Hand-over after the visit to the toy and electronics chain

The customer wants a foldable GPS camera quadcopter for people who have never flown before. They lose sight of which way it points, land hard and let go of the sticks, so it must hold its place by itself. They plan on 100,000 a year.

What they need:
- Flying mass under 250 g, the limit below which their buyers escape most of the paperwork.
- Folded, with blades fitted, it goes into their existing case, 165 x 125 x 65 mm inside. Opening and folding take no tools.
- 0.36 h of hover on one charge.
- Video to a phone over 5 GHz Wi-Fi. The view turns from level to straight down in under 3 s, worked from their existing 2.4 GHz handset.
- It survives a landing at ten times its own weight, shared by whatever touches the ground.
- Nose and tail can be told apart at dusk.
- The battery is changed by hand, can't go in the wrong way round, and charges from the micro-USB leads they already stock.
- Blades are a spare part that the owner fits. Nothing else that runs should need replacing in the first year, about 50 flights.
- Outdoors, dry, 0 to 40 °C. No wires showing, since children pull at them.

Price: they will pay for an ex-works cost of about 45 US dollars with battery, without handset. Every extra function has to earn its place against that.

Our side: we are an ordinary consumer-electronics maker. We have a tool room, machining, moulding, sheet-metal, circuit-board and final assembly lines. Suppliers nearby do castings, springs, rubber, turned and headed parts, composites, foam, extrusions, printing, motors, cells and radio modules.

# The design

Three targets pull against each other: 250 g, 0.36 h of hover and a case 165 x 125 x 65. I start with the energy. I allow 36 W in hover and use 80 % of a charge, so the pack must hold 36 x 0.36 / 0.8 = 16.2 Wh. Two 2,200 mAh lithium polymer cells in series give 7.4 x 2.2 = 16.3 Wh and weigh 74 g. Two cells in parallel would hold the same, but 36 W at 3.7 V is nearly 10 A in hover, with heavier wiring for it. I stay with series.

Slow, large rotors make the most of 36 W. Mine are 121 mm across. A 1503 outrunner drives each one directly, turning 12,000 rpm for 1.1 N. That takes 12 mN m, and at 3.7 mN m per ampere the motor needs 3.3 A, plus its no-load current. The plug is rated 3.5 A, so the current at full thrust has to be measured, and a larger plug chosen if it is higher. Hover takes 6.6 mN m at 248 g, against 7 rated, which is so close that the motors' heat in a full hover at 40 °C must be checked. Unloaded, the motor would reach 2,600 x 7.4 = 19,200 rpm, so there is voltage in hand. Small brushed motors with gears are cheaper, but brushes and teeth wear, and the customer wants a year without replacements. Each shaft runs in two 1.5 x 4 x 2 ball bearings.

**Getting 313 mm into a 125 mm case**

The front rotors stand 192 apart, so the aircraft spans 313 over the blades. Fixed arms are out. The arms are 76.5 and 74.9 long from hinge to motor, and the hinges on one side are only 68 apart, so arms folded along the body at one level would collide. I put the rear hinges 20 lower. The rear arms swing forward first. Their blade screws pass at 32.8 above the ground, under front arms whose underside is at 34.9, which leaves 2.1. The front arms then swing back. The order matters, because the front legs get in the way otherwise, and the owner has to be told.

Each blade turns freely on a shoulder screw and is pulled straight by its own spin, so the blades stow along the arms without being removed. Folded, the aircraft is about 145 long, 113 across the stowed rear blades and 55 high.

**Holding an arm without a lock**

A button lock on each arm would hold hard, but it means four more mechanisms to pay for and to teach. Instead, each arm turns on a hardened 2 x 20 pin, and a coil spring round the pin presses a wedge-faced acetal cam into one of two grooves in the eye. The grooves lie 9° past the stops, so the cam rests on a flank and keeps the arm against its stop.

The spring must also stop the arm from rocking under thrust. It has three coils of 0.8 wire on a 5.0 mean diameter, about 10.8 N/mm, and is squeezed by a little under 2 mm, so it gives about 21 N. The eye seats about 6 from the pin: 21 x 6 = 126 mN m. A front eye bears on the top cover's rim, on the motor's side, so full thrust asks 1.1 x 70.5 = 78 mN m. A rear eye bears on the belly with its heel, and thrust asks 1.1 x 81 = 89 mN m. The arm's own weight takes some of that off. I expect creep in the covers to cost the spring some force, with perhaps 106 mN m left. The spring's own tolerance comes off that too, so the weakest spring allowed must be worked out and tried in aged covers; if a rear arm rocks, the spring has to be made longer.

A hard landing is another matter. The ground contacts are two legs under the front pods, 77 ahead of the middle, and two rubber feet under the belly, 35 behind it. With the centre of mass at the middle, the feet take about 24 x 77/112 / 2 = 8 N each. For a leg I take 6 N, a quarter of the landing, because beginners land unevenly. At a leg, 84 from the pin, that is 0.50 N m, far more than the spring holds. The eye tilts through its 0.1 of play and the pin takes over. If it took everything, with bearings 16 apart and the eye 11 from the lower one, it would see 504 x 11/16 / 0.785 = 440 MPa, which hardened steel carries.

**Arms that hide their wires**

Composite tubes are light, but each would need a bonded eye and motor mount. At 100,000 a year, one moulding in PA6-GF30 gives eye, beam and pod together. The arm is an inverted channel with 1.0 walls, and a screwed cover closes it from below. The three motor leads run inside, pass round the hub of the eye and enter the body. The front arms carry the legs, so they are 11.2 deep with their covers; the rear ones are 8.8. At the front arm's narrow root the channel alone sees 6 x 69 = 414 N mm, or about 28 MPa, where moist PA6-GF30 breaks at about 100. The rear covers each hold a green lamp, and a blue bar lights the nose.

**Body**

The battery wants to slide out of the tail, and the electronics want to be reached from above. One chassis does both: a tunnel open downward at the rear, with a tray open upward over it and in the nose. A top cover and a belly cover close it. All three are ABS with 1.0 walls, for mass and price. Screws stand before and behind every hinge, where the springs push the covers off.

The main board stands on posts over the tunnel's roof. The satellite receiver and compass sit in the nose with a clear view up. The front motors' leads loop close beside them, so the compass has to be checked with the motors running. Air enters under the nose and through the belly, and leaves through slots in the tail. The 1.5 W video board sits over vents in the belly with an aluminium spreader.

The pack has bevelled upper edges, and the mouth's upper corners are filled to match, so it won't enter upside down. Nor will it enter tail first, as its grip is 40.8 wide and the mouth 36. A moulded tongue below it latches behind a sill, and about 8 N from a finger frees it. Its case is flame-retardant PC-ABS, welded shut, with the micro-USB socket in its nose.

**Camera**

A stabilised gimbal gives steadier pictures, but the cost aim and the last few grams rule it out. I keep one tilt axis. A 2 g servo of 12 mN m drives a 17-tooth pinion and a sector of a 28-tooth wheel: 12 x 28/17 = 19.8, of which I count on 17 after friction. The camera, about 4 g with its centre some 8 from the axis, asks 0.3 mN m. Ninety degrees of tilt takes 148° of the servo's 180°. The unit hangs on four silicone dampers.

**Leads, assembly and service**

Each motor has its own three-way plug. The front leads lie in a loop beside the board, with 28 mm of slack for folding. The rear ones rise in ducts behind the battery bay's side walls. Arms, camera unit and belly are built up separately. The rear hinges go into the chassis from below, then the camera unit and the belly. The board and the front hinges follow from above, then the plugs, the nose parts and the top cover. Blades and battery go on last. The owner changes a blade with a 1.5 mm hex key. Without fresh thread lock on its screw a blade can fly off, so each spare blade comes with a new screw, ready coated, and the old screw is thrown away.

**Check**

- Under 250 g: to be tested. My estimate with all leads and board parts is 248 g, which the specification carries. That is almost no margin, and I want it weighed before the moulds are cut.
- 0.36 h hover: missed at the estimated 248 g, where I expect about 0.34 h. Hover at 8,700 rpm lifts 4 x 1.1 x (8,700/12,000)² = 2.3 N, or 236 g. At 248 g it takes 36 x (248/236)^1.5 = 38.8 W. So at least 12 g must come out (248 - 236), starting with a lighter satellite module, which may cost reception. The present one weighs 7 g, so more than 5 g must come from parts I have yet to find, and the hover has to be timed.
- Case: met, 145 x 113 x 55, without tools.
- Tilt: met by calculation, 90° at 40°/s in 2.3 s. Play in gears and bearings leaves about 1° of looseness at the camera.
- Landing at ten times the weight: to be tested. The pin and the front arm's root hold by calculation; eye, covers and body need drop tests.
- Holding its place, handset and phone links: satellite receiver, barometer, downward camera and radios are fitted; to be tested.
- Nose and tail: blue in front, green under the rear arms; how well they show at dusk is to be tested.
- Battery: met for hand change, keying and micro-USB. Pulling the pack is the only physical isolation; the handset's stop works through firmware. If that hung, someone would have to reach between turning rotors, so a watchdog chip on the main board switches the motor drivers off after 0.1 s without a pulse from the processor. This cut-off has to be tested with a halted processor.
- Blades: met, one screw each. A blade of the wrong hand also fits and can flip the aircraft, so each blade and its arm carry matching marks: one sunk dot for anticlockwise, two for clockwise. Fifty flights on the other running parts: to be tested.
- 0 to 40 °C: to be tested. Nothing is sealed, so it is for dry weather only.
- No wires showing: missed at the camera. Its cable runs about 25 mm in the open beside the cradle, under the nose, and the servo's three wires cross the 3.6 gap above the cradle. Both need a shroud that lets the camera unit in from below and leaves its swing and the nose's air inlets free; its mass adds to the 12 g. The motor and lamp leads are hidden.
- 100,000 a year: served by moulding every plastic piece.
- 45 dollars: not costed. Parts, moulding and assembly have to be priced before release. The single tilt axis, spring detents, ABS shells and bought motors and modules serve it.

The lighter parts and the shroud are not in the model that follows yet. Both must be made and tested before release.

design.py (build123d, millimetres) builds the pieces and their assembly, and ends with product, the parts list, where each made piece names the folder of its shop programs. Its other words: bodies: what moves as one, the first standing still; joins: how the copies of a body hold; joints: a tree, each at 0 in the pose drawn; after: joints that move first; holds_by: the pair that keeps a setting, or hand, or load; lifted: off the floor for this move; stops: copies that meet at the end of a range; couples: gears, screws, belts and cables; followers: pushed along until they touch; springs: their two ends; cables: drawn only; order: each copy with the way it comes from, and how far; show: about six seconds of the product at work; comes_out: pulls right out; limbs: a latch, tab or flap that bends as part of its piece; yearly: how many are made in a year; spec: the ratings, loads, sizes and flows of such a product; drives: what moves each axis; tools: tool points with their payload; balances: it walks, flies, swims or balances. Part 1 of 3:

FILE: design.py
"""Folding GPS camera quadcopter of the class under 250 g. The nose points to -y; right is +x."""

import functools
import math

from build123d import *


# Mouldings in general
WALL, CAMERA_WALL = 1.0, 1.1  # body and arms are thinner, to keep the craft under 250 g
DRAFT = 1.0
SLOPE = math.tan(math.radians(DRAFT))
PLAY, PRESS, LEAD_IN = 0.2, 0.1, 0.3
UP = (Align.CENTER, Align.CENTER, Align.MIN)

# Thread-forming screws 1.4 and their bosses
SCREW_D, SCREW_HEAD_D, SCREW_HEAD_H = 1.4, 2.7, 1.15
PILOT_D, NYLON_PILOT_D, CLEAR_D, BOSS_D = 1.1, 1.2, 1.6, 3.2
WELL_D, TUBE_D = 3.1, 5.0
SHORT_SCREW, LONG_SCREW, TIP_ROOM = 4, 5, 0.6

# Heights of the body
BELLY_Z, LUG_Z, KEEL_Z = 3.5, 9.8, 14.8
FLOOR_Z, DECK_Z, SEAM_Z, SKIRT_Z = 31.5, 34.8, 42, 43.3

# Right halves of the body's outlines, from the nose back: x, y, corner radius
NOSE = [(0, -91, 150), (24.1, -88.4, 3), (32.3, -65, 80), (33.5, -28, 8)]
WAIST_X, WAIST_Y = 23.7, -15.8
TAIL = [(20, 49, 5), (0, 50.8, 150)]
TUNNEL_X, TUNNEL_Y = 23, -41
SHOULDER = [(18, 11, 0), (36.5, 26.7, 3), (36.5, 41.6, 3), (17, 49, 0)]
SHOULDER_TOP = [(19.5, 39.6), (23.8, 33.7), (35.2, 32.8), (38, 30)]  # x, z
CROWN = [(-94, 44.4, 260), (-72, 48.4, 102), (-48, 50.5, 88), (-20, 51, 92), (16, 50.4, 115), (54, 49, 120)]  # y, z, radius across
CHAMFER_ANGLE = 35
BOWL_IN, CHIN_Z, CHIN_ANGLE = 2.6, 37.6, 45  # underside of the nose
CHEEK_Y = -69
BELLY_IN, BELLY_KNEE_Z = 3.6, 8.5
LIP_H = 2.5  # tabs that guide the belly cover into the chassis
# Air enters under the nose and through the belly, runs along both faces of the main board and leaves at the tail
VENT_W, VENT_PITCH, OUTLETS = 1.3, 2.5, 4
TAIL_OUTLET, SIDE_OUTLET = (7.2, 35.6), (34.5, 38.8)  # x or y of the first slot, z of the sills

# Screws of the body, right side: one stands before and one behind each hinge, whose spring would lift the cover
SEAT = 1.2
COVER_SCREWS = [(21.8, -74, 38.8), (25.4, -50, 40), (20.3, -22, 35.5), (13.6, 43.6, 41.6)]  # x, y and the z at which the head bears
TALL_BOSS_CORE_Z = 47.5  # the boss behind a front hinge is cored up to the roof, against sink
BELLY_SCREWS = [(16, -34, 24), (23, 18.6, KEEL_Z - SEAT), (31.5, 40.8, KEEL_Z - SEAT)]
BOSS_WEB_T, BOSS_WEBS = 2.8, (-50, 70)  # join the bosses at a rear hinge to the shoulder's walls: thickness, angles

# Light bar and the LED strip behind it
BAR_HALF, BAR_Z, BAR_PROUD = 23.4, 38.2, 0.3
STRIP_L, STRIP_H, STRIP_T, STRIP_Y = 39, 5.6, 1.0, -83.4
STRIP_PADS_X, LED_PAD_PITCH = 13.6, 1.5

# Hinges
FRONT_HINGE, FRONT_OPEN = (26.5, -35.9, 34.9), -23
REAR_HINGE, REAR_OPEN = (29, 31.7, 14.9), 28.3
FOLD = 110
EYE_R, EYE_H, HUB_D = 6.5, 7, 7.6
HINGE_PLAY = 0.1  # on the pin, and at each face of the eye
PIN_D, PIN_L, PIN_HOLE_D, PIN_ROOM = 2, 20, 2.05, 0.4  # ISO 8734 2 x 20, hardened
COLLAR_D, COLLAR_H = 3.9, 3  # inside the spring: the pin stands 5 deep in the chassis, true enough to find the cover's hole
HUB_RIBS, HEEL_RIB, HUB_RIB_T = (35, 95), 172, 1.4  # angles from the arm, on the side that the leads leave free; only the rear eyes have a heel
POST_D, POST_RIB_L, POST_RIB_T, POST_RIBS = 5.5, 6.3, 1.0, (125, 180)
FRONT_PIN_Z, REAR_PIN_Z = 25, 11.7
CAM_W, CAM_R, CAM_T, CAM_H, CAM_GAP = 7.6, 0.7, 1.4, 4.2, 0.5  # with the spring free, the cam's skirt is still 2.6 deep in its socket
RIDGE_L, RIDGE_H, RIDGE_TIP, RIDGE_FLANK = 6.2, 1.25, 0.4, 50
RIDGE_RISE = math.tan(math.radians(RIDGE_FLANK))
GROOVE_PAST = 9  # each groove lies this angle beyond its stop, so the cam rests on a flank and presses the arm against the stop
GROOVE_SINK = 0.3  # under the ridge's tip
GROOVE_WIDER = RIDGE_L / 2 * math.sin(math.radians(GROOVE_PAST)) - GROOVE_SINK / RIDGE_RISE
SOCKET_W, SOCKET_R, HOUSING_W, HOUSING_R = CAM_W + PLAY, 0.6, 10, 1.8
SPRING_D, SPRING_WIRE, SPRING_COILS, SPRING_FITTED, SPRING_FREE = 5.8, 0.8, 3, 6, 8  # 21 N with the eye seated: the detent holds 80 mN m, 140 with friction
SOCKET_DEPTH = CAM_GAP + CAM_T + SPRING_FITTED  # from the face of the eye

# Arms: the hinge is the origin, x runs to the motor, z = 0 is the underside of the eye
BEAM_HALF, COVER_T = 4.1, 1.2
FRONT_MOTOR, FRONT_BEAM_Y, FRONT_H, FRONT_EDGE, FRONT_FLARE = (76.5, -2.4), -2.4, 11.2, 0.8, 14
REAR_MOTOR, REAR_H, REAR_EDGE, REAR_FLARE = (74.9, 2), 7.6, 1.5, 10
FRONT_RAMP, RAMP_SKEW, REAR_RAMP = 16.6, 20, 15
FRONT_ARM_SCREWS, REAR_ARM_SCREWS = (27, 56), (20.5, 55)
FRONT_SEAT_Z, REAR_SEAT_Z = 1.3, COVER_T - WALL  # where their heads bear
MOTOR_SCREW_L, MOTOR_SEAT_Z, MOTOR_CLEAR_D, MOTOR_WELL_D, MOTOR_TUBE_D = 4, 1.8, 1.8, 3.5, 5.6  # M1.6, through cover and pod, with thread lock
SPIGOT_Z = 2.2  # top of the pad that carries a leg's load to the motor screws
POD_R, POD_H, MOTOR_Z = 9.8, 6.5, 4
FRONT_POD_RISE = 2  # the front pods are this much deeper, so that a hanging blade passes 2 over its beam
LAMP_PADS_X = -0.5
LEAD_SLOT, LEAD_SKEW = 3.6, 0.9
PLUG_WINDOW = (-7.6, -5, -3.3, 3.3)  # in the pod's floor: the motor's plug, 5.8 x 1.4, drops through it
BEAK_ANGLE, BEAK_L, BEAK_HALF, BEAK_H = -29, 14, 4.7, 5.4
BEAK_BLEND_X, BEAK_ROOT_HALF = 10.4, 7.8  # its sides sweep out into the pod
LEG_TOP = (6.6, 13.8, -4.6, 4.5)  # along the beak from, to; across it from, to
LEG_FOOT = (7.2, 12.2, -4.1, 0.4)
KEEL_X, KEEL_DROP = 16.5, 1.2  # the step under a rear arm
LAMP_X, LAMP_L, LAMP_W, LAMP_T, LAMP_Z, LENS_R = 33, 14, 5.2, 0.8, 1.9, 2

# Bought 1503 outrunner, from its mounting face
BELL_D, BELL_Z, MOTOR_H, SPOKE_T, RING_T = 18, 2.8, 9, 2, 0.6
MOTOR_BASE_D, MOTOR_BASE_T = 16.8, 2.5
MOTOR_BOLT_R, MOTOR_BOLTS = 4.5, (0, 120, 240)  # M1.6 on a 9 circle
STATOR_D, STATOR_Z, STATOR_H, TEETH, POLES = 15, 3.3, 3, 9, 12
SHAFT_D, BEARING_D, BEARING_H, BEARING_ZS, STEM_D = 1.5, 4, 2, (1, 4.5), 5.2
PIVOT_R, PIVOT_SEAT_D, PIVOT_SEAT_H = 5, 4.4, 1
PIVOT_Z = MOTOR_H + PIVOT_SEAT_H

# Blades: radius from the pivot, reach of the leading and the trailing edge, pitch angle, thickness
BLADE = [(1.5, 2.0, 2.0, 0, 1.7), (5, 2.4, 2.5, 6, 1.6), (9, 3.5, 4.6, 15, 1.4), (14, 5.3, 7.5, 19, 1.3), (21, 6.5, 8.8, 19, 1.2), (29, 6.7, 8.6, 17, 1.1),
         (37, 6.2, 7.6, 14, 1.05), (44, 5.3, 6.2, 12, 1.0), (49, 4.4, 4.9, 11, 0.95), (53, 3.3, 3.5, 10, 0.9), (55.3, 1.9, 1.9, 10, 0.9)]
BLADE_Z, BLADE_EDGE, CAMBER, DROOP = 1.4, 0.6, 0.035, 1.6
BLADE_HUB_D, BLADE_HUB_H, BLADE_PLAY = 5.6, 2.6, 0.1
BLADE_STOPS = (-137, 142.5)  # where an anticlockwise blade meets the other one
DOT_R, DOT_DEPTH, DOT_PITCH, DOT_SHARES = 1.2, 0.3, 3, (0.5, 0.75)  # sunk in blades and arms: one dot for an anticlockwise rotor, two for a clockwise one
SHOULDER_D, SHOULDER_L, BLADE_HEAD_D, BLADE_HEAD_H, BLADE_THREAD_D, BLADE_THREAD_L = 2.8, BLADE_HUB_H + BLADE_PLAY, 4.6, 1.2, 2, 2.9  # M2, ready coated with thread lock
BLADE_KEY, BLADE_KEY_DEPTH, THREAD_RELIEF = 1.5, 1.0, 0.6

# Camera, cradle and tilt drive
TILT_Y, TILT_Z, TILT = -73, 22, 90
CAMERA_W, CAMERA_H, CAMERA_FRONT, CAMERA_BACK = 24, 15.4, 16.2, 6.5
CAMERA_FACE, BEZEL = CAMERA_FRONT - 1.3, 0.2  # inside of the front wall; depth of its recess
CAMERA_SCREWS, CAMERA_SEAT_Z, MODULE_W, MODULE_Z = [(7.6, 3.1), (-7.6, -3.1)], 0.8, 9, 7.1
MODULE_PAD, MODULE_PAD_T, MODULE_GAP = (3.5, 8), 2, 1.4  # the back's posts squeeze this foam by 30 %: the module lies on the front wall, and the case shuts
TRUNNION_D, JOURNAL_D, JOURNAL_PLAY, TRUNNION_FLATS, CABLE_BORE = 4.4, 3, 0.08, 3.2, 2.2
MODULE, SECTOR_TEETH, PINION_TEETH, BACKLASH = 0.6, 28, 17, 0.08
GEAR_X, GEAR_T = 12.4, 2.7
CENTRES, SERVO_DROP = MODULE * (SECTOR_TEETH + PINION_TEETH) / 2, 1
MESH_ANGLE = -math.degrees(math.asin(SERVO_DROP / CENTRES))
SERVO_Y, SERVO_Z = TILT_Y + math.sqrt(CENTRES ** 2 - SERVO_DROP ** 2), TILT_Z - SERVO_DROP
SERVO_L, SERVO_W, SERVO_H, SERVO_NOSE, SERVO_X, SPLINE_D, SPLINE_FLAT = 16, 8, 17, 4, 11.6, 3, 1.1
CRADLE_X, CRADLE_Y, CRADLE_Z = 15.4, (-64.4, -47.2), (13.9, 26.8)  # inside half width; front, inside back; underside, rim
CRADLE_SCREWS = [(13.4, -49.3), (-13.4, -49.3), (-13.4, -62)]
SERVO_LEAD, VIDEO_LEAD = (-13.2, -55.5), (-14, -29.6)
DAMPERS = [(x, y) for x in (-8, 8) for y in (-60.5, -50.5)]
DAMPER_NECK_D, DAMPER_COLLAR_D, DAMPER_WAIST_D = 2.8, 4, 1.4  # 30 Shore A: the cradle swings at half the rotors' frequency
DAMPER_HEAD_D, DAMPER_HEAD_H = 3.7, 1.5
DAMPER_TAIL_D, DAMPER_TAIL_L = 1.8, 4.6  # stands 4 through the chassis's floor before the head meets the hole

# Battery
PACK_HALF, PACK_Y, PACK_Z, PACK_SEAM_Z, PACK_WALL = 17.8, (-24, 54.5), (11.1, 33.4), 22.5, 1.0
GRIP_Y, GRIP_RIBS, GRIP_PITCH, GRIP_H, GRIP_FLARE = 49.8, 3, 1.6, 1.4, 0.6  # finger ribs on both sides of the head
KEY_BEVEL, KEY_Y = 2.5, 44  # the lid's long edges are bevelled and the mouth's upper corners filled: upside down, the pack doesn't enter
WELD_RIDGE_H = 0.3  # the 90 degree energy director on the tray's rim
CELL_L, CELL_W, CELL_T, CELL_Y, CELL_PAD_T = 67, 31, 9.1, 19.7, 3  # the lid squeezes the pad by 30 %; the cells may swell by 8 % before it is solid
PACK_BOARD_Y, CONTACT_W, CONTACT_Z, CONTACT_XS = -17.6, 13, (23, 30.5), (-4.5, -1.5, 1.5, 4.5)
# The latch is a tongue under the closed case, whose floor is its stop; 8 N on its pad free it, at 0.9 % of strain
LATCH_W, LATCH_T, LATCH_Y, LATCH_DROP, LATCH_BEND = 20, 1.5, 34, (1.15, 2), 5.3  # drop: its upper face under the pack, at root and tip
BARB_Y, BARB_GRIP, SILL_Z, PAD_Y, PAD_RIBS = 47.5, 0.8, 7.6, 50.3, 3
RAIL_X, GUARD_Y, GUARD_T, GUIDE_Y = 16.3, 14.6, 1, -18  # rails and side walls guide the pack from the mouth on
DUCT_Y = (21.5, 33.5)  # the rear arms' leads rise here, behind the side walls

# Boards and modules
BOARD_Z, BOARD_T = 38, 1.0
BOARD = [(12, -42.5, 1.5), (12, -28, 1), (18.5, -28, 1.5), (18.5, 20, 1.5), (12, 20, 1), (12, 38.2, 1), (10, 40.2, 1), (10, 46.2, 1.5)]
BOARD_SCREWS, BOARD_HOLE_D = [(15.2, -24.7), (6.6, 40)], 1.7
POWER_PIN_Y, POWER_HOLE_D = -26, 1.4
ARM_SOCKET_X, FRONT_SOCKET_Y, REAR_SOCKET_Y, ARM_PITCH = 7.9, -35, 30.5, 1.5  # Molex Pico-Lock 1.5
SIGNAL_SOCKETS = {"Video": (-13.6, -18.6, 4), "Servo": (-5.6, -18.6, 3), "Satellite": (3.6, -18.6, 6), "Light": (13.6, -18.6, 2)}  # JST SH 1.0: x, y, ways
LAMP_SOCKET = (8.4, 22.6)  # JST SH 1.0, 2 ways, one a side
BAROMETER_AT, ANTENNA_SOCKET = (-13.5, -12), (15.2, -11.4)  # U.FL
FOAM_W = 6  # cube of open-cell foam: its adhesive face is on the top cover, its bare face on the barometer
SWITCH_Y, SWITCH_W, SWITCH_L, STEM_W, STEM_L = 46, 4.7, 3.5, 2.6, 1  # Panasonic EVQPU
BUTTON_W, BUTTON_Z, BUTTON_Y, BUTTON_FLANGE_T, BUTTON_TRAVEL = 8, 38.4, SWITCH_Y + STEM_L, 1.9, 0.3
GPS_Y, GPS_W, GPS_SEAT, GPS_Z = -54, 20, (9, 17), 38.3
VIDEO_W, VIDEO_L, VIDEO_Y, VIDEO_Z, VIDEO_T = 27, 44, 4, 8.3, 0.8
VIDEO_SCREWS = [(x, VIDEO_Y + y) for x in (-11, 11) for y in (-19.5, 19.5)]
SPREADER_W, SPREADER_L, SPREADER_T, PAD_R = 24, 30, 0.5, 1.5
FLOW_Y, FLOW_W = 36, 6.5
FEET, FOOT_D, FOOT_H = [(-12, 35), (12, 35)], 8, 2.2


# Outlines and drafted bodies
def both(half):
    """A whole outline, anticlockwise, from its right half."""
    return half + [(-x, y, r) for x, y, r in reversed(half) if x > 0]


def pair(points):
    return [(side * x, *rest) for x, *rest in points for side in (1, -1)]


def oblong(x0, x1, y0, y1, r=0):
    x0, x1 = sorted((x0, x1))
    return [(x0, y0, r), (x1, y0, r), (x1, y1, r), (x0, y1, r)]


def around(x, y, width, length, r=0):
    return oblong(x - width / 2, x + width / 2, y - length / 2, y + length / 2, r)


def moved(corners, inset):
    """The outline with its sides moved inward; inset is a size, or a function of a side's y."""
    sides = []
    for a, b in zip(corners, corners[1:] + corners[:1]):
        way = Vector(b[0] - a[0], b[1] - a[1]).normalized()
        step = inset((a[1] + b[1]) / 2) if callable(inset) else inset
        sides.append((Vector(a[0] - way.Y * step, a[1] + way.X * step), way, step))
    out = []
    for (p, u, step), (q, v, _), (_, _, r) in zip(sides[-1:] + sides[:-1], sides, corners):
        turn = u.cross(v).Z
        point = p + u * ((q - p).cross(v).Z / turn)
        out.append((point.X, point.Y, r and max(r - step * math.copysign(1, turn), 0.3)))
    return out


def ring(corners, z):
    """The closed outline at height z, its corners rounded."""
    points, runs = [Vector(x, y, z) for x, y, _ in corners], []
    for before, here, after, (_, _, r) in zip(points[-1:] + points[:-1], points, points[1:] + points[:1], corners):
        u, v = (before - here).normalized(), (after - here).normalized()
        half = math.radians(u.get_angle(v)) / 2
        reach = r / math.tan(half)
        runs.append((here + u * reach, here + (u + v).normalized() * (r / math.sin(half) - r), here + v * reach, r))
    edges = []
    for (start, middle, end, r), following in zip(runs, runs[1:] + runs[:1]):
        if r:
            edges.append(Edge.make_three_point_arc(start, middle, end))
        edges.append(Edge.make_line(end, following[0]))
    return Wire(edges)


def lofted(*levels):
    """A straight-sided solid through outlines given as (corners, z)."""
    return Solid.make_loft([ring(corners, z) for corners, z in levels], ruled=True)


def stack(corners, *levels):
    """A solid through one outline at several levels, each (z, inset)."""
    return lofted(*((moved(corners, inset), z) for z, inset in levels))


def drafted(corners, root, tip, slope=SLOPE):
    """A rib, pad or pocket that has this outline at z = tip and widens toward z = root."""
    return stack(corners, (root, -abs(tip - root) * slope), (tip, 0))


def post(x, y, d, root, tip, slope=SLOPE * 0.6):
    """A round boss or cored hole of diameter d at z = tip, widening toward z = root."""
    length, plane = abs(tip - root), Plane((x, y, root), x_dir=(1, 0, 0), z_dir=(0, 0, tip - root))
    return Solid.make_cone(d / 2 + length * slope, d / 2, length, plane) if slope else Solid.make_cylinder(d / 2, length, plane)


def web(start, end, thick, root, tip):
    """A straight rib between two places in plan."""
    run = Vector(end[:2]) - Vector(start[:2])
    return drafted(oblong(0, run.length, -thick / 2, thick / 2), root, tip, SLOPE * 0.6).moved(Plane(start[:2], x_dir=run).location)


def bore(x, y, d, z0, z1):
    return post(x, y, d, z0, z1, 0)


def pilot(x, y, d, mouth, end):
    """A blind hole for a screw or a pin, with a lead-in."""
    return bore(x, y, d, mouth, end).fuse(post(x, y, d, mouth, mouth + math.copysign(LEAD_IN, end - mouth), 0.6))


def across_y(profile, y0, y1):
    """A prism along y of a profile in x and z."""
    return Solid.extrude(Face(Wire.make_polygon([(x, y0, z) for x, z in profile])), (0, y1 - y0, 0))


def across_x(profile, x0, x1):
    """A prism along x of a profile in y and z."""
    return Solid.extrude(Face(Wire.make_polygon([(x0, y, z) for y, z in profile])), (x1 - x0, 0, 0))


def brick(x0, x1, y0, y1, z0, z1):
    return Solid.make_box(abs(x1 - x0), abs(y1 - y0), abs(z1 - z0), Plane((min(x0, x1), min(y0, y1), min(z0, z1))))


def twins(*solids):
    """Features of the right side, and the same on the left."""
    return [twin for solid in solids for twin in (solid, solid.mirror(Plane.YZ))]


def turned(hinge, angle, x, y):
    """Where a point of a right arm lies in plan."""
    c, s = math.cos(math.radians(angle)), math.sin(math.radians(angle))
    return hinge[0] + x * c - y * s, hinge[1] + x * s + y * c, 0


def screw_well(x, y, mouth, seat):
    """The counterbore and clearance hole of a screw that comes from z = mouth and bears at z = seat."""
    return [post(x, y, WELL_D, mouth, seat), bore(x, y, CLEAR_D, seat, seat + math.copysign(SEAT + 0.5, seat - mouth))]


# The body
PLAN = both(NOSE + [(WAIST_X, WAIST_Y, 4)] + TAIL)
BOWL = both(NOSE + [(WAIST_X - 4.9, WAIST_Y + 6.1, 0)])
HULL = both([(TUNNEL_X, TUNNEL_Y, 4), (WAIST_X, WAIST_Y, 0)] + TAIL)
HULL_DRAFT = (SEAM_Z - KEEL_Z) * SLOPE
KEEL = moved(HULL, lambda y: HULL_DRAFT if y < WAIST_Y else -HULL_DRAFT)  # ahead of the waist it leans in, behind it out
SHELF_Z = REAR_HINGE[2] + EYE_H + HINGE_PLAY  # underside of the rear hinge housings
STOP_GAP = 0.03


def crown(drop):
    sections = []
    for y, z, r in CROWN:
        top, edge = z - drop, z - drop - r + math.sqrt(r ** 2 - 40 ** 2)
        arc = Edge.make_three_point_arc((40, y, edge), (0, y, top), (-40, y, edge))
        sections.append(Wire([arc, *Wire.make_polygon([(-40, y, edge), (-40, y, 25), (40, y, 25), (40, y, edge)], close=False).edges()]))
    return Solid.make_loft(sections)


@functools.cache
def canopy(wall):
    """The top cover's outer body, or what lies that far inside it."""
    knee, top = SKIRT_Z - wall / 4, 51.5
    lean = (top - knee) * math.tan(math.radians(CHAMFER_ANGLE))
    sides = stack(PLAN, (SEAM_Z - 3 * bool(wall), wall), (knee, wall + 0.03), (top, wall * 1.1 + lean))
    return (sides & crown(wall)).solid()


def make_top_cover():
    front_x, front_y, _ = FRONT_HINGE
    with BuildPart() as inside:
        for x, y, z in pair(COVER_SCREWS):
            add(post(x, y, BOSS_D - 0.2, 52, z + SEAT))
        add(twins(post(front_x, front_y, 5, 52, SEAM_Z)))
        ribs = [oblong(front_x - WALL, front_x, COVER_SCREWS[1][1], WAIST_Y)]  # lead the hinge's load into the wall and its two screws
        ribs += [oblong(x, end, y - WALL / 2, y + WALL / 2) for (x, y, _), end in zip(COVER_SCREWS[1:3], (40, front_x - WALL / 2))]
        add(twins(*[drafted(rib, 52, SEAM_Z + 0.3, SLOPE * 0.6) for rib in ribs]))
        add(twins(drafted(around(10, STRIP_Y, 1, 4), 52, SEAM_Z + 0.1)))  # hold the LED strip down
        add(post(*BAROMETER_AT, FOAM_W - 0.4, 52, BOARD_Z + BOARD_T + FOAM_W))  # carries the barometer's foam
        add(post(*BAROMETER_AT, FOAM_W - 2.2, BOARD_Z + BOARD_T + FOAM_W, 52), mode=Mode.SUBTRACT)
        add([canopy(WALL / 2), brick(-TUNNEL_X, TUNNEL_X, TUNNEL_Y, 0, DECK_Z, SEAM_Z)], mode=Mode.INTERSECT)
    with BuildPart() as lips:  # locate it in the chassis
        add([stack(PLAN, (SEAM_Z - 1, WALL + 0.15), (SEAM_Z, WALL + 0.15)), stack(PLAN, (SEAM_Z, WALL - 0.3), (52, WALL - 0.3))])
        add(stack(PLAN, (SEAM_Z - 1, WALL + 1.1), (52, WALL + 1.3)), mode=Mode.SUBTRACT)
        add([drafted(oblong(-40, 40, y0, y1), 53, 40) for y0, y1 in ((-68, -55), (-6, 18))], mode=Mode.INTERSECT)
        add(canopy(WALL / 2), mode=Mode.INTERSECT)
    with BuildPart() as cover:
        add(canopy(0))
        add(canopy(WALL), mode=Mode.SUBTRACT)
        add([inside.part, lips.part])
        add([pilot(x, y, PILOT_D, z + SEAT, z + LONG_SCREW + TIP_ROOM) for x, y, z in pair(COVER_SCREWS)], mode=Mode.SUBTRACT)
        add(twins(bore(*COVER_SCREWS[2][:2], PILOT_D, DECK_Z, TALL_BOSS_CORE_Z)), mode=Mode.SUBTRACT)
        add(twins(pilot(front_x, front_y, PIN_HOLE_D, SEAM_Z, FRONT_PIN_Z + PIN_L + PIN_ROOM)), mode=Mode.SUBTRACT)
    return cover.part


def chin(wall):
    """What is cut away under the light bar."""
    y, z, run = NOSE[0][1] + 0.8 + wall * 1.3, CHIN_Z, math.tan(math.radians(CHIN_ANGLE))
    return across_x([(y - 3 * run, z + 3), (y + 8 * run, z - 8), (y - 10, z - 8), (y - 10, z + 3)], -40, 40)


def shoulder_roof():
    profile = SHOULDER_TOP + [(SHOULDER_TOP[-1][0], 0)]
    return across_y(profile + [(-x, z) for x, z in reversed(profile)], 0, 60)


@functools.cache
def chassis_outside():
    with BuildPart() as bowl:
        add(stack(BOWL, (FLOOR_Z, BOWL_IN), (DECK_Z - 0.6, 0.14), (SEAM_Z, 0)))
        add(chin(0), mode=Mode.SUBTRACT)
    with BuildPart() as shoulders:
        add(drafted(moved(both(SHOULDER), HULL_DRAFT), KEEL_Z, SEAM_Z))
        add(shoulder_roof(), mode=Mode.INTERSECT)
    with BuildPart() as outside:
        add(lofted((KEEL, KEEL_Z), (HULL, SEAM_Z)))
        add([bowl.part, shoulders.part])
    return outside.part


def upper_room(wall):
    """The tray of the chassis, open to the top: board room and nose."""
    with BuildPart() as nose:
        add(stack(BOWL, (FLOOR_Z + wall, BOWL_IN + wall * 0.5), (DECK_Z - 0.6 + wall * 0.4, wall + 0.14), (SEAM_Z + 1, wall + 0.05)))
        add(chin(wall), mode=Mode.SUBTRACT)
        add(brick(-40, 40, TUNNEL_Y - 0.5 + WALL - wall, 0, 0, DECK_Z - WALL + wall), mode=Mode.SUBTRACT)
        add(stack(HULL, (DECK_Z - WALL + wall, wall + 0.14), (SEAM_Z + 1, wall + 0.05)))
    return nose.part


def lower_room(wall):
    """The battery tunnel and the rear hinge housings, open to the bottom."""
    with BuildPart() as room:
        add(stack(both(SHOULDER), (KEEL_Z - 1, wall), (DECK_Z - 1, wall + 0.35)))
        add(shoulder_roof().moved(Pos(0, 0, -wall - 0.1)), mode=Mode.INTERSECT)
        add(brick(-40, 40, 0, 60, DECK_Z - wall - 1.3, SEAM_Z), mode=Mode.SUBTRACT)
        add(stack(KEEL, (KEEL_Z - 1, wall), (DECK_Z - wall, wall + 0.35)))
    return room.part


def front_slot():
    """The sweep of a front arm; its two ends are the stops."""
    ahead, behind, shut = FRONT_BEAM_Y - BEAM_HALF - STOP_GAP, FRONT_BEAM_Y + BEAM_HALF + STOP_GAP, FRONT_OPEN + FOLD
    sweep = [turned(FRONT_HINGE, FRONT_OPEN, 0, ahead), turned(FRONT_HINGE, FRONT_OPEN, 16, ahead), turned(FRONT_HINGE, shut, 24, -14),
             turned(FRONT_HINGE, shut, 24, behind), turned(FRONT_HINGE, shut, FRONT_FLARE, behind), turned(FRONT_HINGE, shut, 1.5, EYE_R + PLAY)]
    return drafted(sweep, SEAM_Z + 1, DECK_Z, SLOPE * 0.6)


def rear_slot():
    side, shut = BEAM_HALF + STOP_GAP, REAR_OPEN - FOLD
    sweep = [turned(REAR_HINGE, shut, 1.5, -EYE_R - STOP_GAP), turned(REAR_HINGE, shut, REAR_FLARE, -side), turned(REAR_HINGE, shut, 20, -side), turned(REAR_HINGE, shut, 20, 14),
             turned(REAR_HINGE, REAR_OPEN, 16, side), turned(REAR_HINGE, REAR_OPEN, REAR_FLARE, side), turned(REAR_HINGE, REAR_OPEN, 1.5, EYE_R + STOP_GAP)]
    return stack(sweep, (KEEL_Z - 1, -2.4 * SLOPE), (SHELF_Z, 5.8 * SLOPE))


def air_outlets():
    (x, tail_sill), (y, side_sill), steps = TAIL_OUTLET, SIDE_OUTLET, [n * VENT_PITCH for n in range(OUTLETS)]
    return twins(*[drafted(around(x + step, 50, VENT_W, 6), SEAM_Z + 1, tail_sill, SLOPE * 0.6) for step in steps],
                 *[drafted(around(20.5, y + step, 4, VENT_W), SEAM_Z + 1, side_sill, SLOPE * 0.6) for step in steps])


def upper_openings():
    """Notches in the chassis's upper rim: front arms, light bar, power button, air outlets."""
    return [*twins(front_slot()), drafted(oblong(-BAR_HALF - 0.1, BAR_HALF + 0.1, -95, -86.2), SEAM_Z + 1, BAR_Z), drafted(around(0, 51, BUTTON_W + 2 * PLAY, 6), SEAM_Z + 1, BUTTON_Z), *air_outlets()]


def key_bevels(inset, y0, y1):
    """What lies beyond the bevels of the pack's upper edges, or beyond faces that far inside them."""
    x, z = PACK_HALF - KEY_BEVEL - inset * math.sqrt(2), PACK_Z[1]
    return twins(across_y([(x - 1, z + 1), (x + 8, z - 8), (x + 8, z + 1)], y0, y1))


def battery_way():
    way = drafted(oblong(-PACK_HALF - PLAY, PACK_HALF + PLAY, GUARD_Y - 1, 56), KEEL_Z - 1, DECK_Z - WALL, SLOPE * 0.6)
    return way.cut(*key_bevels(-PLAY, KEY_Y, 57))


def lower_openings():
    """Notches in the chassis's lower rim: rear arms, battery, camera cable."""
    return [*twins(rear_slot()), battery_way(), drafted(around(-15.7, TUNNEL_Y + 1, 5, 5), KEEL_Z - 1, KEEL_Z + 2.8)]


def lead_ducts():
    """From the rear hinge housings to the board, under the slope of their roofs; 2.4 clear for the plugs."""
    (x0, z0), (x1, z1), wall = *SHOULDER_TOP[:2], PACK_HALF + PLAY + GUARD_T + 0.45
    ceiling = lambda x: (x, z0 + (x - x0) * (z1 - z0) / (x1 - x0) - WALL * math.hypot(1, (z1 - z0) / (x1 - x0)))
    return twins(across_y([(wall, 31), (23.5, 31), ceiling(23.5), ceiling(wall + 0.1)], *DUCT_Y) & drafted(oblong(0, 30, DUCT_Y[0] + 0.1, DUCT_Y[1] - 0.1), 31, 38, SLOPE * 0.6))


def duct_lips():
    """Bevels on the deck's edges, over which those leads turn in."""
    x = PACK_HALF + PLAY + GUARD_T + 0.5
    return twins(across_y([(x + 0.3, DECK_Z - 1.1), (x + 0.3, DECK_Z + 0.2), (x - 1, DECK_Z + 0.2)], DUCT_Y[0] + 0.3, DUCT_Y[1] - 0.3))


def cover_wells():
    return [tool for x, y, z in pair(COVER_SCREWS) for tool in screw_well(x, y, KEEL_Z - 1, z)]


def cam_socket(x, y, mouth, seat, end):
    """The square socket of a detent with its lead-in, and the pin's hole in the collar on its floor."""
    way = math.copysign(1, seat - mouth)
    collar = seat - way * COLLAR_H
    socket = stack(around(x, y, SOCKET_W, SOCKET_W, SOCKET_R), (mouth - way * 0.5, -0.1 - LEAD_IN), (mouth, -0.1 - LEAD_IN), (mouth + way * LEAD_IN, -0.1), (seat, 0))
    return twins(socket.cut(post(x, y, COLLAR_D, seat, collar)), pilot(x, y, PIN_HOLE_D, collar, end))


def damper_lead_ins(face, way):
    return [post(x, y, DAMPER_NECK_D, face, face + way * LEAD_IN, 0.8) for x, y in DAMPERS]


def make_chassis():
    (front_x, front_y, front_z), (rear_x, rear_y, rear_z) = FRONT_HINGE, REAR_HINGE
    roof, spring_seat = DECK_Z - WALL, rear_z + EYE_H + SOCKET_DEPTH
    with BuildPart() as below:
        add(twins(drafted(around(rear_x, rear_y, HOUSING_W, HOUSING_W, HOUSING_R), roof, SHELF_Z, SLOPE * 0.6)))
        add(twins(drafted(oblong(31.8, 38, 38.2, 44), roof, KEEL_Z)))  # backs the rear arm's stop
        for x, y, z in pair(BELLY_SCREWS):
            add(post(x, y, BOSS_D, roof, z + SEAT))
        add(twins(*[web(boss, turned(boss, angle, BOSS_D, 0), BOSS_WEB_T, roof, KEEL_Z) for boss, angle in zip(BELLY_SCREWS[1:], BOSS_WEBS)]))
        side, back = PACK_HALF + PLAY + 0.2, PACK_HALF + PLAY + 0.2 + GUARD_T
        guard = [(PACK_HALF, GUARD_Y, 0), (25, GUARD_Y, 0), (25, GUARD_Y + GUARD_T, 0), (back, GUARD_Y + GUARD_T, 0), (back, 52, 0), (PACK_HALF, 52, 0)]
        guide = [(side, GUIDE_Y - 1.2, 0), (side + 7, GUIDE_Y + 3.8, 0), (side + 7, GUIDE_Y + 5, 0), (side, GUIDE_Y, 0)]
        add(twins(drafted(guard, roof, KEEL_Z, SLOPE * 0.6)))  # side walls of the bay: they guide the pack and keep the rear leads out of its way
        add(twins(drafted(guide, roof, KEEL_Z + 1, SLOPE * 0.6)))  # slanted, to lead its nose in
        add([key & brick(-back, back, 0, 60, 0, DECK_Z) for key in key_bevels(-PLAY, KEY_Y, 52)])
        add(twins(drafted(oblong(9, 10, PACK_Y[0] - 5, PACK_Y[0] - 0.15), roof, CONTACT_Z[0], SLOPE * 0.6)))  # battery stops
        add(drafted(oblong(-9.5, 9.5, PACK_Y[0] - 5.5, PACK_Y[0] - 4.3), roof, CONTACT_Z[0], SLOPE * 0.6))  # backs the power plug
        add(lower_room(WALL / 2), mode=Mode.INTERSECT)
    with BuildPart() as above:
        for x, y, z in pair(COVER_SCREWS):
            add(post(x, y, TUBE_D + 0.2, FLOOR_Z, z + SEAT))
        for x, y in pair(BOARD_SCREWS):
            add(post(x, y, BOSS_D + 0.4, roof, BOARD_Z))
        add(twins(drafted(oblong(STRIP_L / 2 - 1.6, STRIP_L / 2 + 1.3, STRIP_Y - 2.4, STRIP_Y + 1.8), FLOOR_Z, SEAM_Z - 0.5)))
        add(drafted(around(0, GPS_Y, *GPS_SEAT, 1.5), FLOOR_Z, GPS_Z))
        add(drafted(around(0, GPS_Y, GPS_SEAT[0] - 2.5, GPS_SEAT[1] - 2.5, 0.5), GPS_Z, FLOOR_Z), mode=Mode.SUBTRACT)
        add(upper_room(WALL / 2), mode=Mode.INTERSECT)
    with BuildPart() as cheeks:  # shield the camera cradle
        add(twins(drafted(oblong(TUNNEL_X - 2.1, TUNNEL_X - 0.9, CHEEK_Y, TUNNEL_Y + 3), FLOOR_Z + 0.5, KEEL_Z, SLOPE * 0.6)))
        add(across_x([(CHEEK_Y - 2, FLOOR_Z + 0.5), (TUNNEL_Y - 4, KEEL_Z), (CHEEK_Y - 2, KEEL_Z)], -30, 30), mode=Mode.SUBTRACT)
    with BuildPart() as chassis:
        add([chassis_outside(), cheeks.part])
        add(twins(drafted(around(front_x, front_y, HOUSING_W, HOUSING_W, HOUSING_R), DECK_Z - 0.5, FRONT_PIN_Z - WALL, SLOPE * 0.6)))
        add([upper_room(WALL), lower_room(WALL)], mode=Mode.SUBTRACT)
        add([below.part, above.part])
        add(upper_openings() + lower_openings(), mode=Mode.SUBTRACT)
        add(cover_wells() + lead_ducts(), mode=Mode.SUBTRACT)
        add(duct_lips(), mode=Mode.SUBTRACT)
        add(cam_socket(front_x, front_y, DECK_Z, front_z - SOCKET_DEPTH, FRONT_PIN_Z), mode=Mode.SUBTRACT)
        add(cam_socket(rear_x, rear_y, SHELF_Z, spring_seat, REAR_PIN_Z + PIN_L + PIN_ROOM), mode=Mode.SUBTRACT)
        add([pilot(x, y, PILOT_D, z + SEAT, z + LONG_SCREW + TIP_ROOM) for x, y, z in pair(BELLY_SCREWS)], mode=Mode.SUBTRACT)
        add([pilot(x, y, PILOT_D, BOARD_Z, BOARD_Z + BOARD_T - LONG_SCREW - TIP_ROOM) for x, y in pair(BOARD_SCREWS)], mode=Mode.SUBTRACT)
        add(drafted(around(0, STRIP_Y, STRIP_L + PLAY, STRIP_T + PLAY), SEAM_Z, SEAM_Z - STRIP_H, SLOPE * 0.6), mode=Mode.SUBTRACT)
        with BuildSketch(Plane.XY.offset(roof)):  # windows in the deck
            with Locations((0, PACK_Y[0])):  # power plug
                RectangleRounded(CONTACT_W + 0.8, 8.2, 0.5)
            with Locations(VIDEO_LEAD):  # video lead and its plug
                RectangleRounded(6, 3.4, 0.6)
            with Locations((0, FRONT_SOCKET_Y)):  # air from the belly's inlets meets the front drivers
                with GridLocations(2 * VENT_PITCH, 1, 5, 1):
                    SlotOverall(7, 2 * VENT_W, rotation=90)
            with Locations((0, 2)):  # lighten the deck
                with GridLocations(11.5, 13.5, 3, 3):
                    RectangleRounded(9.5, 11.5, 2)
        extrude(amount=WALL, mode=Mode.SUBTRACT)
        with BuildSketch(Plane.XY.offset(FLOOR_Z)):  # holes in the nose's floor
            with Locations(*DAMPERS):
                Circle(DAMPER_NECK_D / 2)
            with Locations(SERVO_LEAD):
                RectangleRounded(4, 5, 1)
            with Locations(*pair([(15, -66)])):  # air inlets
                with GridLocations(VENT_PITCH, 1, 3, 1):
                    SlotOverall(12, VENT_W, rotation=90)
        extrude(amount=WALL, mode=Mode.SUBTRACT)
        add(damper_lead_ins(FLOOR_Z, 1), mode=Mode.SUBTRACT)
    return chassis.part


def belly_body(wall):
    """The belly cover's outer body, or the room that far inside it."""
    top = KEEL_Z + bool(wall)
    with BuildPart() as body:
        add(stack(KEEL, (BELLY_Z + wall, BELLY_IN + wall * 0.5), (BELLY_KNEE_Z + wall * 0.3, wall + 0.13), (top, wall)))
        add(stack(both(SHOULDER), (LUG_Z + wall, wall * 0.5 + 1), (LUG_Z + 1.2 + wall * 0.4, wall + 0.1), (top, wall)))
    return body.part


def battery_mouth():
    """For the pack, and deeper for its latch."""
    return [drafted(oblong(-PACK_HALF - PLAY, PACK_HALF + PLAY, 44, 56), KEEL_Z + 1, PACK_Z[0] - 0.15), drafted(around(0, 50, LATCH_W + 4 * PLAY, 10), KEEL_Z, SILL_Z)]


def belly_wells():
    return [tool for x, y, z in pair(BELLY_SCREWS) for tool in screw_well(x, y, BELLY_Z - 1, z)]


def make_belly_cover():
    rear_x, rear_y, _ = REAR_HINGE
    with BuildPart() as inside:
        add(twins(post(rear_x, rear_y, POST_D, LUG_Z, KEEL_Z)))
        rib = drafted(oblong(0, POST_RIB_L, -POST_RIB_T / 2, POST_RIB_T / 2), LUG_Z, KEEL_Z)
        add(twins(*[rib.moved(Pos(rear_x, rear_y) * Rot(0, 0, REAR_OPEN + angle)) for angle in POST_RIBS]))  # under the eye's heel
        add(twins(*[web(REAR_HINGE, screw, POST_RIB_T, LUG_Z, KEEL_Z) for screw in BELLY_SCREWS[1:]]))  # lead the hinge's load to its two screws
        add(twins(drafted(oblong(RAIL_X - 0.5, RAIL_X + 0.5, PACK_Y[0], 52), BELLY_Z, PACK_Z[0], SLOPE * 0.6)))  # battery rails
        add(drafted(oblong(-LATCH_W / 2, LATCH_W / 2, BARB_Y + PLAY, 52), BELLY_Z, SILL_Z))  # the latch catches behind this
        for x, y in VIDEO_SCREWS:
            add(post(x, y, BOSS_D + 0.2, BELLY_Z, VIDEO_Z))
        add(drafted(around(0, FLOW_Y, FLOW_W + 2.2, FLOW_W + 2.2, 1), BELLY_Z, BELLY_Z + WALL + 2.8))
        for x, y, _ in pair(BELLY_SCREWS):
            add(post(x, y, TUBE_D + 0.6, BELLY_Z, KEEL_Z))
        x, y, _ = BELLY_SCREWS[0]
        add(twins(drafted(oblong(x - 3, 28, -46, y + 3, 3), BELLY_Z, BELLY_KNEE_Z - 1)))  # joins the front tubes to the corners
        add(belly_body(WALL / 2), mode=Mode.INTERSECT)
    with BuildPart() as lips:
        add([stack(KEEL, (BELLY_KNEE_Z - 1.5, WALL + 0.6), (BELLY_KNEE_Z, WALL - 0.3), (KEEL_Z, WALL - 0.3)), stack(KEEL, (KEEL_Z, WALL + 0.15), (KEEL_Z + LIP_H, WALL + 0.5))])
        add(stack(KEEL, (BELLY_KNEE_Z - 2, WALL + 1.65), (KEEL_Z + LIP_H, WALL + 1.5)), mode=Mode.SUBTRACT)
        add([drafted(tab, BELLY_Z, KEEL_Z + LIP_H) for tab in (around(0, 2, 60, 4), around(0, TUNNEL_Y, 4, 10))], mode=Mode.INTERSECT)
    with BuildPart() as belly:
        add(belly_body(0))
        add(belly_body(WALL), mode=Mode.SUBTRACT)
        add([inside.part, lips.part])
        add([post(x, y, TUBE_D, KEEL_Z, z + SEAT) for x, y, z in pair(BELLY_SCREWS[:1])])
        add([post(x, y, FOOT_D + 0.4, BELLY_Z + 0.5, FOOT_H, 0.15) for x, y in FEET])
        add(belly_wells() + battery_mouth(), mode=Mode.SUBTRACT)
        add(twins(pilot(rear_x, rear_y, PIN_HOLE_D, KEEL_Z, REAR_PIN_Z)), mode=Mode.SUBTRACT)
        add([pilot(x, y, PILOT_D, VIDEO_Z, VIDEO_Z + VIDEO_T - SHORT_SCREW - TIP_ROOM) for x, y in VIDEO_SCREWS], mode=Mode.SUBTRACT)
        add(drafted(around(0, FLOW_Y, FLOW_W + PLAY, FLOW_W + PLAY), KEEL_Z, BELLY_Z + WALL), mode=Mode.SUBTRACT)
        with BuildSketch(Plane.XY.offset(BELLY_Z - 2)):
            with Locations((0, VIDEO_Y - 8), (0, VIDEO_Y + 8)):  # vents under the heat spreader
                with GridLocations(3, 1, 9, 1):
                    SlotOverall(13.5, VENT_W, rotation=90)
            with Locations((0, -30)):  # air inlets
                with GridLocations(3, 1, 7, 1):
                    SlotOverall(8, VENT_W, rotation=90)
            with Locations((0, FLOW_Y)):  # the downward camera looks through here
                Circle(2.4)
            with Locations(*pair([COVER_SCREWS[-1][:2]])):  # a driver reaches the top cover's rear screws
                Circle(2)
            with Locations(*pair([COVER_SCREWS[2][:2]])):  # and those behind the front hinges
                Circle((WELL_D + PLAY) / 2)
        extrude(amount=BELLY_KNEE_Z - BELLY_Z + 3, mode=Mode.SUBTRACT)
    return belly.part


def make_light_bar():
    top = SEAM_Z - 0.05
    with BuildPart() as flange:  # behind the sill and the top cover's skirt
        add(stack(BOWL, (BAR_Z - 0.7, WALL + 0.25), (top, WALL + 0.2), (top + 0.7, WALL + 0.25)))
        add(stack(oblong(-STRIP_L / 2 + 2.2, STRIP_L / 2 - 2.2, -95, -80), (BAR_Z - 1, 0.1), (top, 0), (top + 1, 0.05)), mode=Mode.INTERSECT)
    with BuildPart() as bar:
        add(stack(BOWL, (BAR_Z, 0.1 - BAR_PROUD), (top, -BAR_PROUD)))
        add(drafted(oblong(-BAR_HALF, BAR_HALF, -95, -86.4), SEAM_Z + 1, BAR_Z), mode=Mode.INTERSECT)
        add(flange.part)
        add(stack(BOWL, (BAR_Z - 1, WALL + 1.35), (top, WALL + 1.25), (top + 1, WALL + 1.3)), mode=Mode.SUBTRACT)
    return bar.part


def make_power_button():  # z is the way out of the tail
    height = SEAM_Z - BUTTON_Z - 2 * PLAY
    with BuildPart() as button:
        with BuildSketch():
            RectangleRounded(BUTTON_W + 2.4, height + 1.4, 0.6)
        extrude(amount=BUTTON_FLANGE_T)
        with BuildSketch(Plane.XY.offset(BUTTON_FLANGE_T)):
            RectangleRounded(BUTTON_W, height, 0.8)
        extrude(amount=2.4, taper=DRAFT)
        fillet(button.edges().group_by(Axis.Z)[-1], 0.4)
    return button.part


# Hinges
def ridge(length, wider=0):
    """The detent's wedge, along x, standing on z = 0."""
    tip, run = RIDGE_TIP / 2 + wider, RIDGE_H / RIDGE_RISE
    return across_x([(-tip - run, 0), (tip + run, 0), (tip, RIDGE_H), (-tip, RIDGE_H)], -length / 2, length / 2)


def make_detent_cam():
    with BuildPart() as cam:
        with BuildSketch():
            RectangleRounded(CAM_W, CAM_W, CAM_R)
        extrude(amount=-CAM_H, taper=DRAFT / 2)
        chamfer(cam.edges().group_by(Axis.Z)[0], PLAY)
        add(post(0, 0, SPRING_D + PLAY, -CAM_H, -CAM_T), mode=Mode.SUBTRACT)
        add(ridge(RIDGE_L))
        Hole((PIN_D + PLAY) / 2)
    return cam.part


def make_detent_spring():
    with BuildPart() as spring:
        Cylinder(SPRING_D / 2, SPRING_FITTED, align=UP)
        Hole(SPRING_D / 2 - SPRING_WIRE)
    return spring.part


def make_hinge_pin():
    with BuildPart() as pin:
        Cylinder(PIN_D / 2, PIN_L, align=UP)
        chamfer(pin.edges().filter_by(GeomType.CIRCLE), LEAD_IN)
    return pin.part


# Arms
def beam_plan(front):
    x, y = (FRONT_MOTOR[0] - 5, FRONT_BEAM_Y) if front else (REAR_MOTOR[0] - 4, 0)
    ahead = [] if front else [(1.5, -EYE_R, 6), (REAR_FLARE, -BEAM_HALF, 3)]
    return [(-EYE_R, -EYE_R, 6.3), *ahead, (x, y - BEAM_HALF, 0), (x, y + BEAM_HALF, 0), (FRONT_FLARE if front else REAR_FLARE, y + BEAM_HALF, 3), (1.5, EYE_R, 6), (-EYE_R, EYE_R, 6.3)]


def on_pod(front):
    return Pos(*(FRONT_MOTOR if front else REAR_MOTOR))


def pod_rise(front):
    return FRONT_POD_RISE if front else 0


def arm_screws(front):
    return [(x, FRONT_BEAM_Y) for x in FRONT_ARM_SCREWS] if front else [(x, 0) for x in REAR_ARM_SCREWS]


def arm_seat(front):
    return FRONT_SEAT_Z if front else REAR_SEAT_Z


def motor_screws(front):
    return [turned(FRONT_MOTOR if front else REAR_MOTOR, angle, MOTOR_BOLT_R, 0)[:2] for angle in MOTOR_BOLTS]


ON_BEAK = on_pod(True) * Rot(0, 0, BEAK_ANGLE)
BEAK = [(5, -BEAK_ROOT_HALF, 0), (BEAK_BLEND_X, -BEAK_HALF, 4), (BEAK_L, -BEAK_HALF, 1.3), (BEAK_L, BEAK_HALF, 1.3), (BEAK_BLEND_X, BEAK_HALF, 4), (5, BEAK_ROOT_HALF, 0)]


def beam(front, wall):
    """An arm's beam and eye, or the lead channel that far inside them."""
    height, edge, length = (FRONT_H, FRONT_EDGE, FRONT_MOTOR[0]) if front else (REAR_H, REAR_EDGE, REAR_MOTOR[0])
    knee, rise, pod_end = height - edge - wall * 0.6, height - EYE_H, length - POD_R + 0.6 - wall * 0.4
    root_ramp = across_y([(-30, EYE_H - wall), (wall * 0.4, EYE_H - wall), (wall * 0.4 + 2.3 * rise, EYE_H - wall + 2 * rise), (-30, 20)], -20, 20)
    low = POD_H + pod_rise(front) - 0.2 - wall
    pod_ramp = across_y([(pod_end - 10, low + (5 if front else 8)), (pod_end, low), (length + 9, low), (length + 9, 20)], -20, 20)
    with BuildPart() as body:
        add(stack(beam_plan(front), (0 if wall else COVER_T, wall), (knee, wall + knee * SLOPE), (height - wall, wall * 0.6 + knee * SLOPE + edge)))
        add(root_ramp.moved(Pos(FRONT_RAMP, 0) * Rot(0, 0, -RAMP_SKEW) if front else Pos(REAR_RAMP, 0)), mode=Mode.SUBTRACT)
        add(pod_ramp, mode=Mode.SUBTRACT)
    return body.part

def beak(wall):
    top = POD_H + FRONT_POD_RISE
    with BuildPart() as body:
        add(stack(BEAK, (0 if wall else COVER_T, wall), (top, wall + 0.13)))
        add(across_y([(7.6, top - wall * 1.1), (BEAK_L + 1, BEAK_H - 0.4 - wall * 1.1), (BEAK_L + 1, top + 2), (0, top + 2), (0, top - wall * 1.1)], -9, 9), mode=Mode.SUBTRACT)
    return body.part.moved(ON_BEAK)


def lead_ways(front):
    """Where the leads leave the eye, where they enter the pod, and the window for their plug."""
    edge = [(-3, 2.5, 0), (-3.4, 8, 0), (-9, 8, 0)] if front else [(-3, -0.4, 0), (-9, -1.1, 0)]
    eye = drafted([(-3, -2.5, 0), *edge, (-9, -8, 0), (-3.4, -8, 0)], 0, EYE_H - WALL)
    half, mouth, skew, rise = LEAD_SLOT / 2, -POD_R - 1.5, 0 if front else -LEAD_SKEW, pod_rise(front)
    pod = drafted([(mouth, skew - half, 0), (-5.5, -half, 0), (-5.5, half, 0), (mouth, skew + half, 0)], 0, POD_H + rise - 0.2 - WALL).moved(on_pod(front))
    return eye, pod, drafted(oblong(*PLUG_WINDOW, 0.5), 0, MOTOR_Z + rise + 0.3).moved(on_pod(front))


def pod_room(front):
    return post(0, 0, 2 * (POD_R - WALL), 0, MOTOR_Z + pod_rise(front) - WALL).moved(on_pod(front))


def motor_seat(front):
    return post(0, 0, MOTOR_BASE_D + PLAY, POD_H + pod_rise(front) + 1, MOTOR_Z + pod_rise(front)).moved(on_pod(front))


def detent_grooves(front):
    """In the hub's face, for the open and the folded arm."""
    opened, way = (FRONT_OPEN, 1) if front else (REAR_OPEN, -1)
    face = (Pos() if front else Pos(0, 0, EYE_H) * Rot(180, 0, 0)) * Pos(0, 0, GROOVE_SINK - CAM_GAP)
    groove = ridge(HUB_D + 0.4 if front else RIDGE_L + 0.5, GROOVE_WIDER)
    return [groove.moved(Rot(0, 0, -angle) * face) for angle in (opened - way * GROOVE_PAST, opened + way * (FOLD + GROOVE_PAST))]


@functools.cache
def arm(front):
    pod, way, seat = on_pod(front), 1 if front else -1, arm_seat(front)
    top, ribs = POD_H + pod_rise(front), HUB_RIBS if front else (*HUB_RIBS, HEEL_RIB)
    boss_z, hub = seat + WALL, post(0, 0, HUB_D, EYE_H, 0).rotate(Axis.Z, 180)
    with BuildPart() as room:
        add([beam(front, WALL), beak(WALL)] if front else beam(front, WALL))
        add(post(0, 0, 2 * POD_R - 0.2, top + 1, -1).moved(pod), mode=Mode.SUBTRACT)
        add([pod_room(front), *lead_ways(front)])
        add([hub] + [post(x, y, BOSS_D - 0.2, FRONT_H, boss_z) for x, y in arm_screws(front)], mode=Mode.SUBTRACT)
        add([drafted(oblong(HUB_D / 2 - 0.5, 2 * EYE_R, -HUB_RIB_T / 2, HUB_RIB_T / 2), EYE_H, COVER_T + PLAY).rotate(Axis.Z, -way * angle) for angle in ribs], mode=Mode.SUBTRACT)  # tie the hub to the wall
        if not front:  # ribs on the lamp board
            add([drafted(around(LAMP_X + dx, 0, 1, 2.6), REAR_H, LAMP_Z + LAMP_T + 0.05) for dx in (-5.5, 5.5)], mode=Mode.SUBTRACT)
    with BuildPart() as piece:
        add([beam(front, 0), post(0, 0, 2 * POD_R - 0.2, COVER_T, top, SLOPE).moved(pod), hub])
        if front:
            add(beak(0))
        add([room.part, motor_seat(front)], mode=Mode.SUBTRACT)
        add([pilot(x, y, NYLON_PILOT_D, boss_z, seat + LONG_SCREW + TIP_ROOM) for x, y in arm_screws(front)], mode=Mode.SUBTRACT)
        Hole((PIN_D + HINGE_PLAY) / 2)
        with Locations(pod):
            Hole(2)
            with PolarLocations(MOTOR_BOLT_R, len(MOTOR_BOLTS)):
                Hole(MOTOR_CLEAR_D / 2)
        for groove in detent_grooves(front):
            add(groove, mode=Mode.SUBTRACT)
    return dotted(piece.part, arm_dot(front, 0))


def arm_dot(front, n):
    """A place on the beam's roof; the first lies over the outer screw's boss."""
    x, y = arm_screws(front)[1]
    return x - n * DOT_PITCH, y, FRONT_H if front else REAR_H


def dotted(plain, *places):
    """The piece with a round dimple sunk into its upper face at each place."""
    with BuildPart() as marked:
        add(plain)
        with Locations(*[(x, y, z + DOT_R - DOT_DEPTH) for x, y, z in places]):
            Sphere(DOT_R, mode=Mode.SUBTRACT)
    return marked.part


def make_front_arm_right():  # clockwise
    return dotted(arm(True), arm_dot(True, 1))


def make_rear_arm_right():
    return arm(False)


def other_hand(right):
    with BuildPart() as left:
        add(right)
        mirror(about=Plane.XZ, mode=Mode.REPLACE)
    return left.part


def make_front_arm_left():
    return other_hand(arm(True))


def make_rear_arm_left():  # clockwise
    return other_hand(dotted(arm(False), arm_dot(False, 1)))


def leg(wall):
    floor = -FRONT_HINGE[2]
    top, foot = moved(oblong(*LEG_TOP, 1.5), wall), moved(oblong(*LEG_FOOT, 1.5), wall)
    levels = [(foot, floor + 2.5), (top, SPIGOT_Z + 0.1)] if wall else [(moved(foot, 0.5), floor), (foot, floor + 0.6), (top, COVER_T)]
    return lofted(*levels).moved(ON_BEAK)


def lamp_tray():
    return drafted(around(LAMP_X, 0, LAMP_L + 3, LAMP_W + 0.5), COVER_T + 1, WALL - KEEL_DROP)


def arm_cover_wells(front):
    mouth, seat = -KEEL_DROP - 0.1, MOTOR_SEAT_Z + pod_rise(front)
    wells = [tool for x, y in arm_screws(front) for tool in screw_well(x, y, mouth, arm_seat(front))]
    return wells + [tool for x, y in motor_screws(front) for tool in (post(x, y, MOTOR_WELL_D, mouth, seat), bore(x, y, MOTOR_CLEAR_D, seat, seat + 2 * WALL))]


def arm_cover(front):
    """Closes the lead channel from below."""
    pod, low = on_pod(front), 0 if front else -KEEL_DROP
    with BuildPart() as cover:
        add(stack(beam_plan(front), (0, 0.35), (0.35, 0), (COVER_T, 0)))
        if front:
            add([stack(BEAK, (0, 0.1), (COVER_T, 0)).moved(ON_BEAK), leg(0)])
        else:
            add(stack(oblong(KEEL_X, REAR_MOTOR[0] - 4, -BEAM_HALF, BEAM_HALF), (low, 0.5), (low + 0.5, 0), (COVER_T, 0)))
        with BuildSketch(Plane(pod * Plane.XZ.location)):
            Polygon((0, low), (POD_R - 0.6, low), (POD_R, low + 0.6), (POD_R, COVER_T), (0, COVER_T), align=None)
        revolve(axis=Axis(pod.position, (0, 0, 1)))
        if front:
            add([post(0, 0, 2 * (POD_R - WALL - PLAY), COVER_T, SPIGOT_Z).moved(pod)] + [post(x, y, TUBE_D, COVER_T, FRONT_SEAT_Z + WALL) for x, y in arm_screws(front)])
            add(leg(1.0), mode=Mode.SUBTRACT)
        else:  # cored out, with a seat and a window for the lens
            add([lamp_tray(), drafted(oblong(LAMP_X + 10, REAR_ARM_SCREWS[1] - 3.5, -2.85, 2.85), COVER_T + 1, low + WALL)], mode=Mode.SUBTRACT)
            add([drafted(oblong(REAR_ARM_SCREWS[1] + 3.5, REAR_MOTOR[0] - 5, -2.85, 2.85), COVER_T + 1, low + WALL), post(0, 0, 2 * (POD_R - 1.3), COVER_T + 1, low + WALL).moved(pod)], mode=Mode.SUBTRACT)
            add(drafted(around(LAMP_X, 0, LAMP_L - 2 + PLAY, 3 + PLAY, 1), COVER_T, low), mode=Mode.SUBTRACT)
        add([post(x, y, MOTOR_TUBE_D, low + WALL, MOTOR_Z + pod_rise(front) - WALL) for x, y in motor_screws(front)])
        add(arm_cover_wells(front), mode=Mode.SUBTRACT)
        Hole((HUB_D + PLAY) / 2)
    return cover.part


@functools.cache
def make_front_leg_right():
    return arm_cover(True)


@functools.cache
def make_rear_cover_right():
    return arm_cover(False)


def make_front_leg_left():
    return other_hand(make_front_leg_right())


def make_rear_cover_left():
    return other_hand(make_rear_cover_right())


def make_rear_lens():  # z = 0 lies on the cover's floor
    seat = LAMP_Z - WALL + KEEL_DROP
    with BuildPart() as lens:
        with BuildSketch():
            Rectangle(LAMP_L + 2.8, LAMP_W + 0.3)
        extrude(amount=seat + LAMP_T)
        with BuildSketch():
            RectangleRounded(LAMP_L - 2, 3, 1)
        extrude(amount=-WALL, taper=DRAFT)
        add([brick(-LAMP_L / 2 - 0.1, LAMP_L / 2 + 0.1, -4, 4, seat, 4), brick(-LAMP_L / 2 + 1, LAMP_L / 2 - 1, -4, 4, 1.05, 4)], mode=Mode.SUBTRACT)
        with Locations((0, 0, 0.35 + LENS_R)):  # a hollow face spreads the LED's light
            Sphere(LENS_R, mode=Mode.SUBTRACT)
    return lens.part


# Rotors
def blade_line(row, share, lift=0.0):
    """A point of a blade's section: share runs from the trailing to the leading edge, lift from -1 below to 1 above."""
    r, lead, trail, pitch, thick = row
    y, arch = share * (lead + trail) - trail, 4 * share * (1 - share)
    z = BLADE_Z - DROOP * (r / BLADE[-1][0]) ** 3 + y * math.tan(math.radians(pitch)) + CAMBER * (lead + trail) * (arch - 0.6) * min(pitch / 10, 1)
    return Vector(r, y, z + lift * (BLADE_EDGE + (thick - BLADE_EDGE) * arch ** 0.6) / 2)


BLADE_SHARES = (0, 0.08, 0.25, 0.5, 0.75, 0.92, 1)
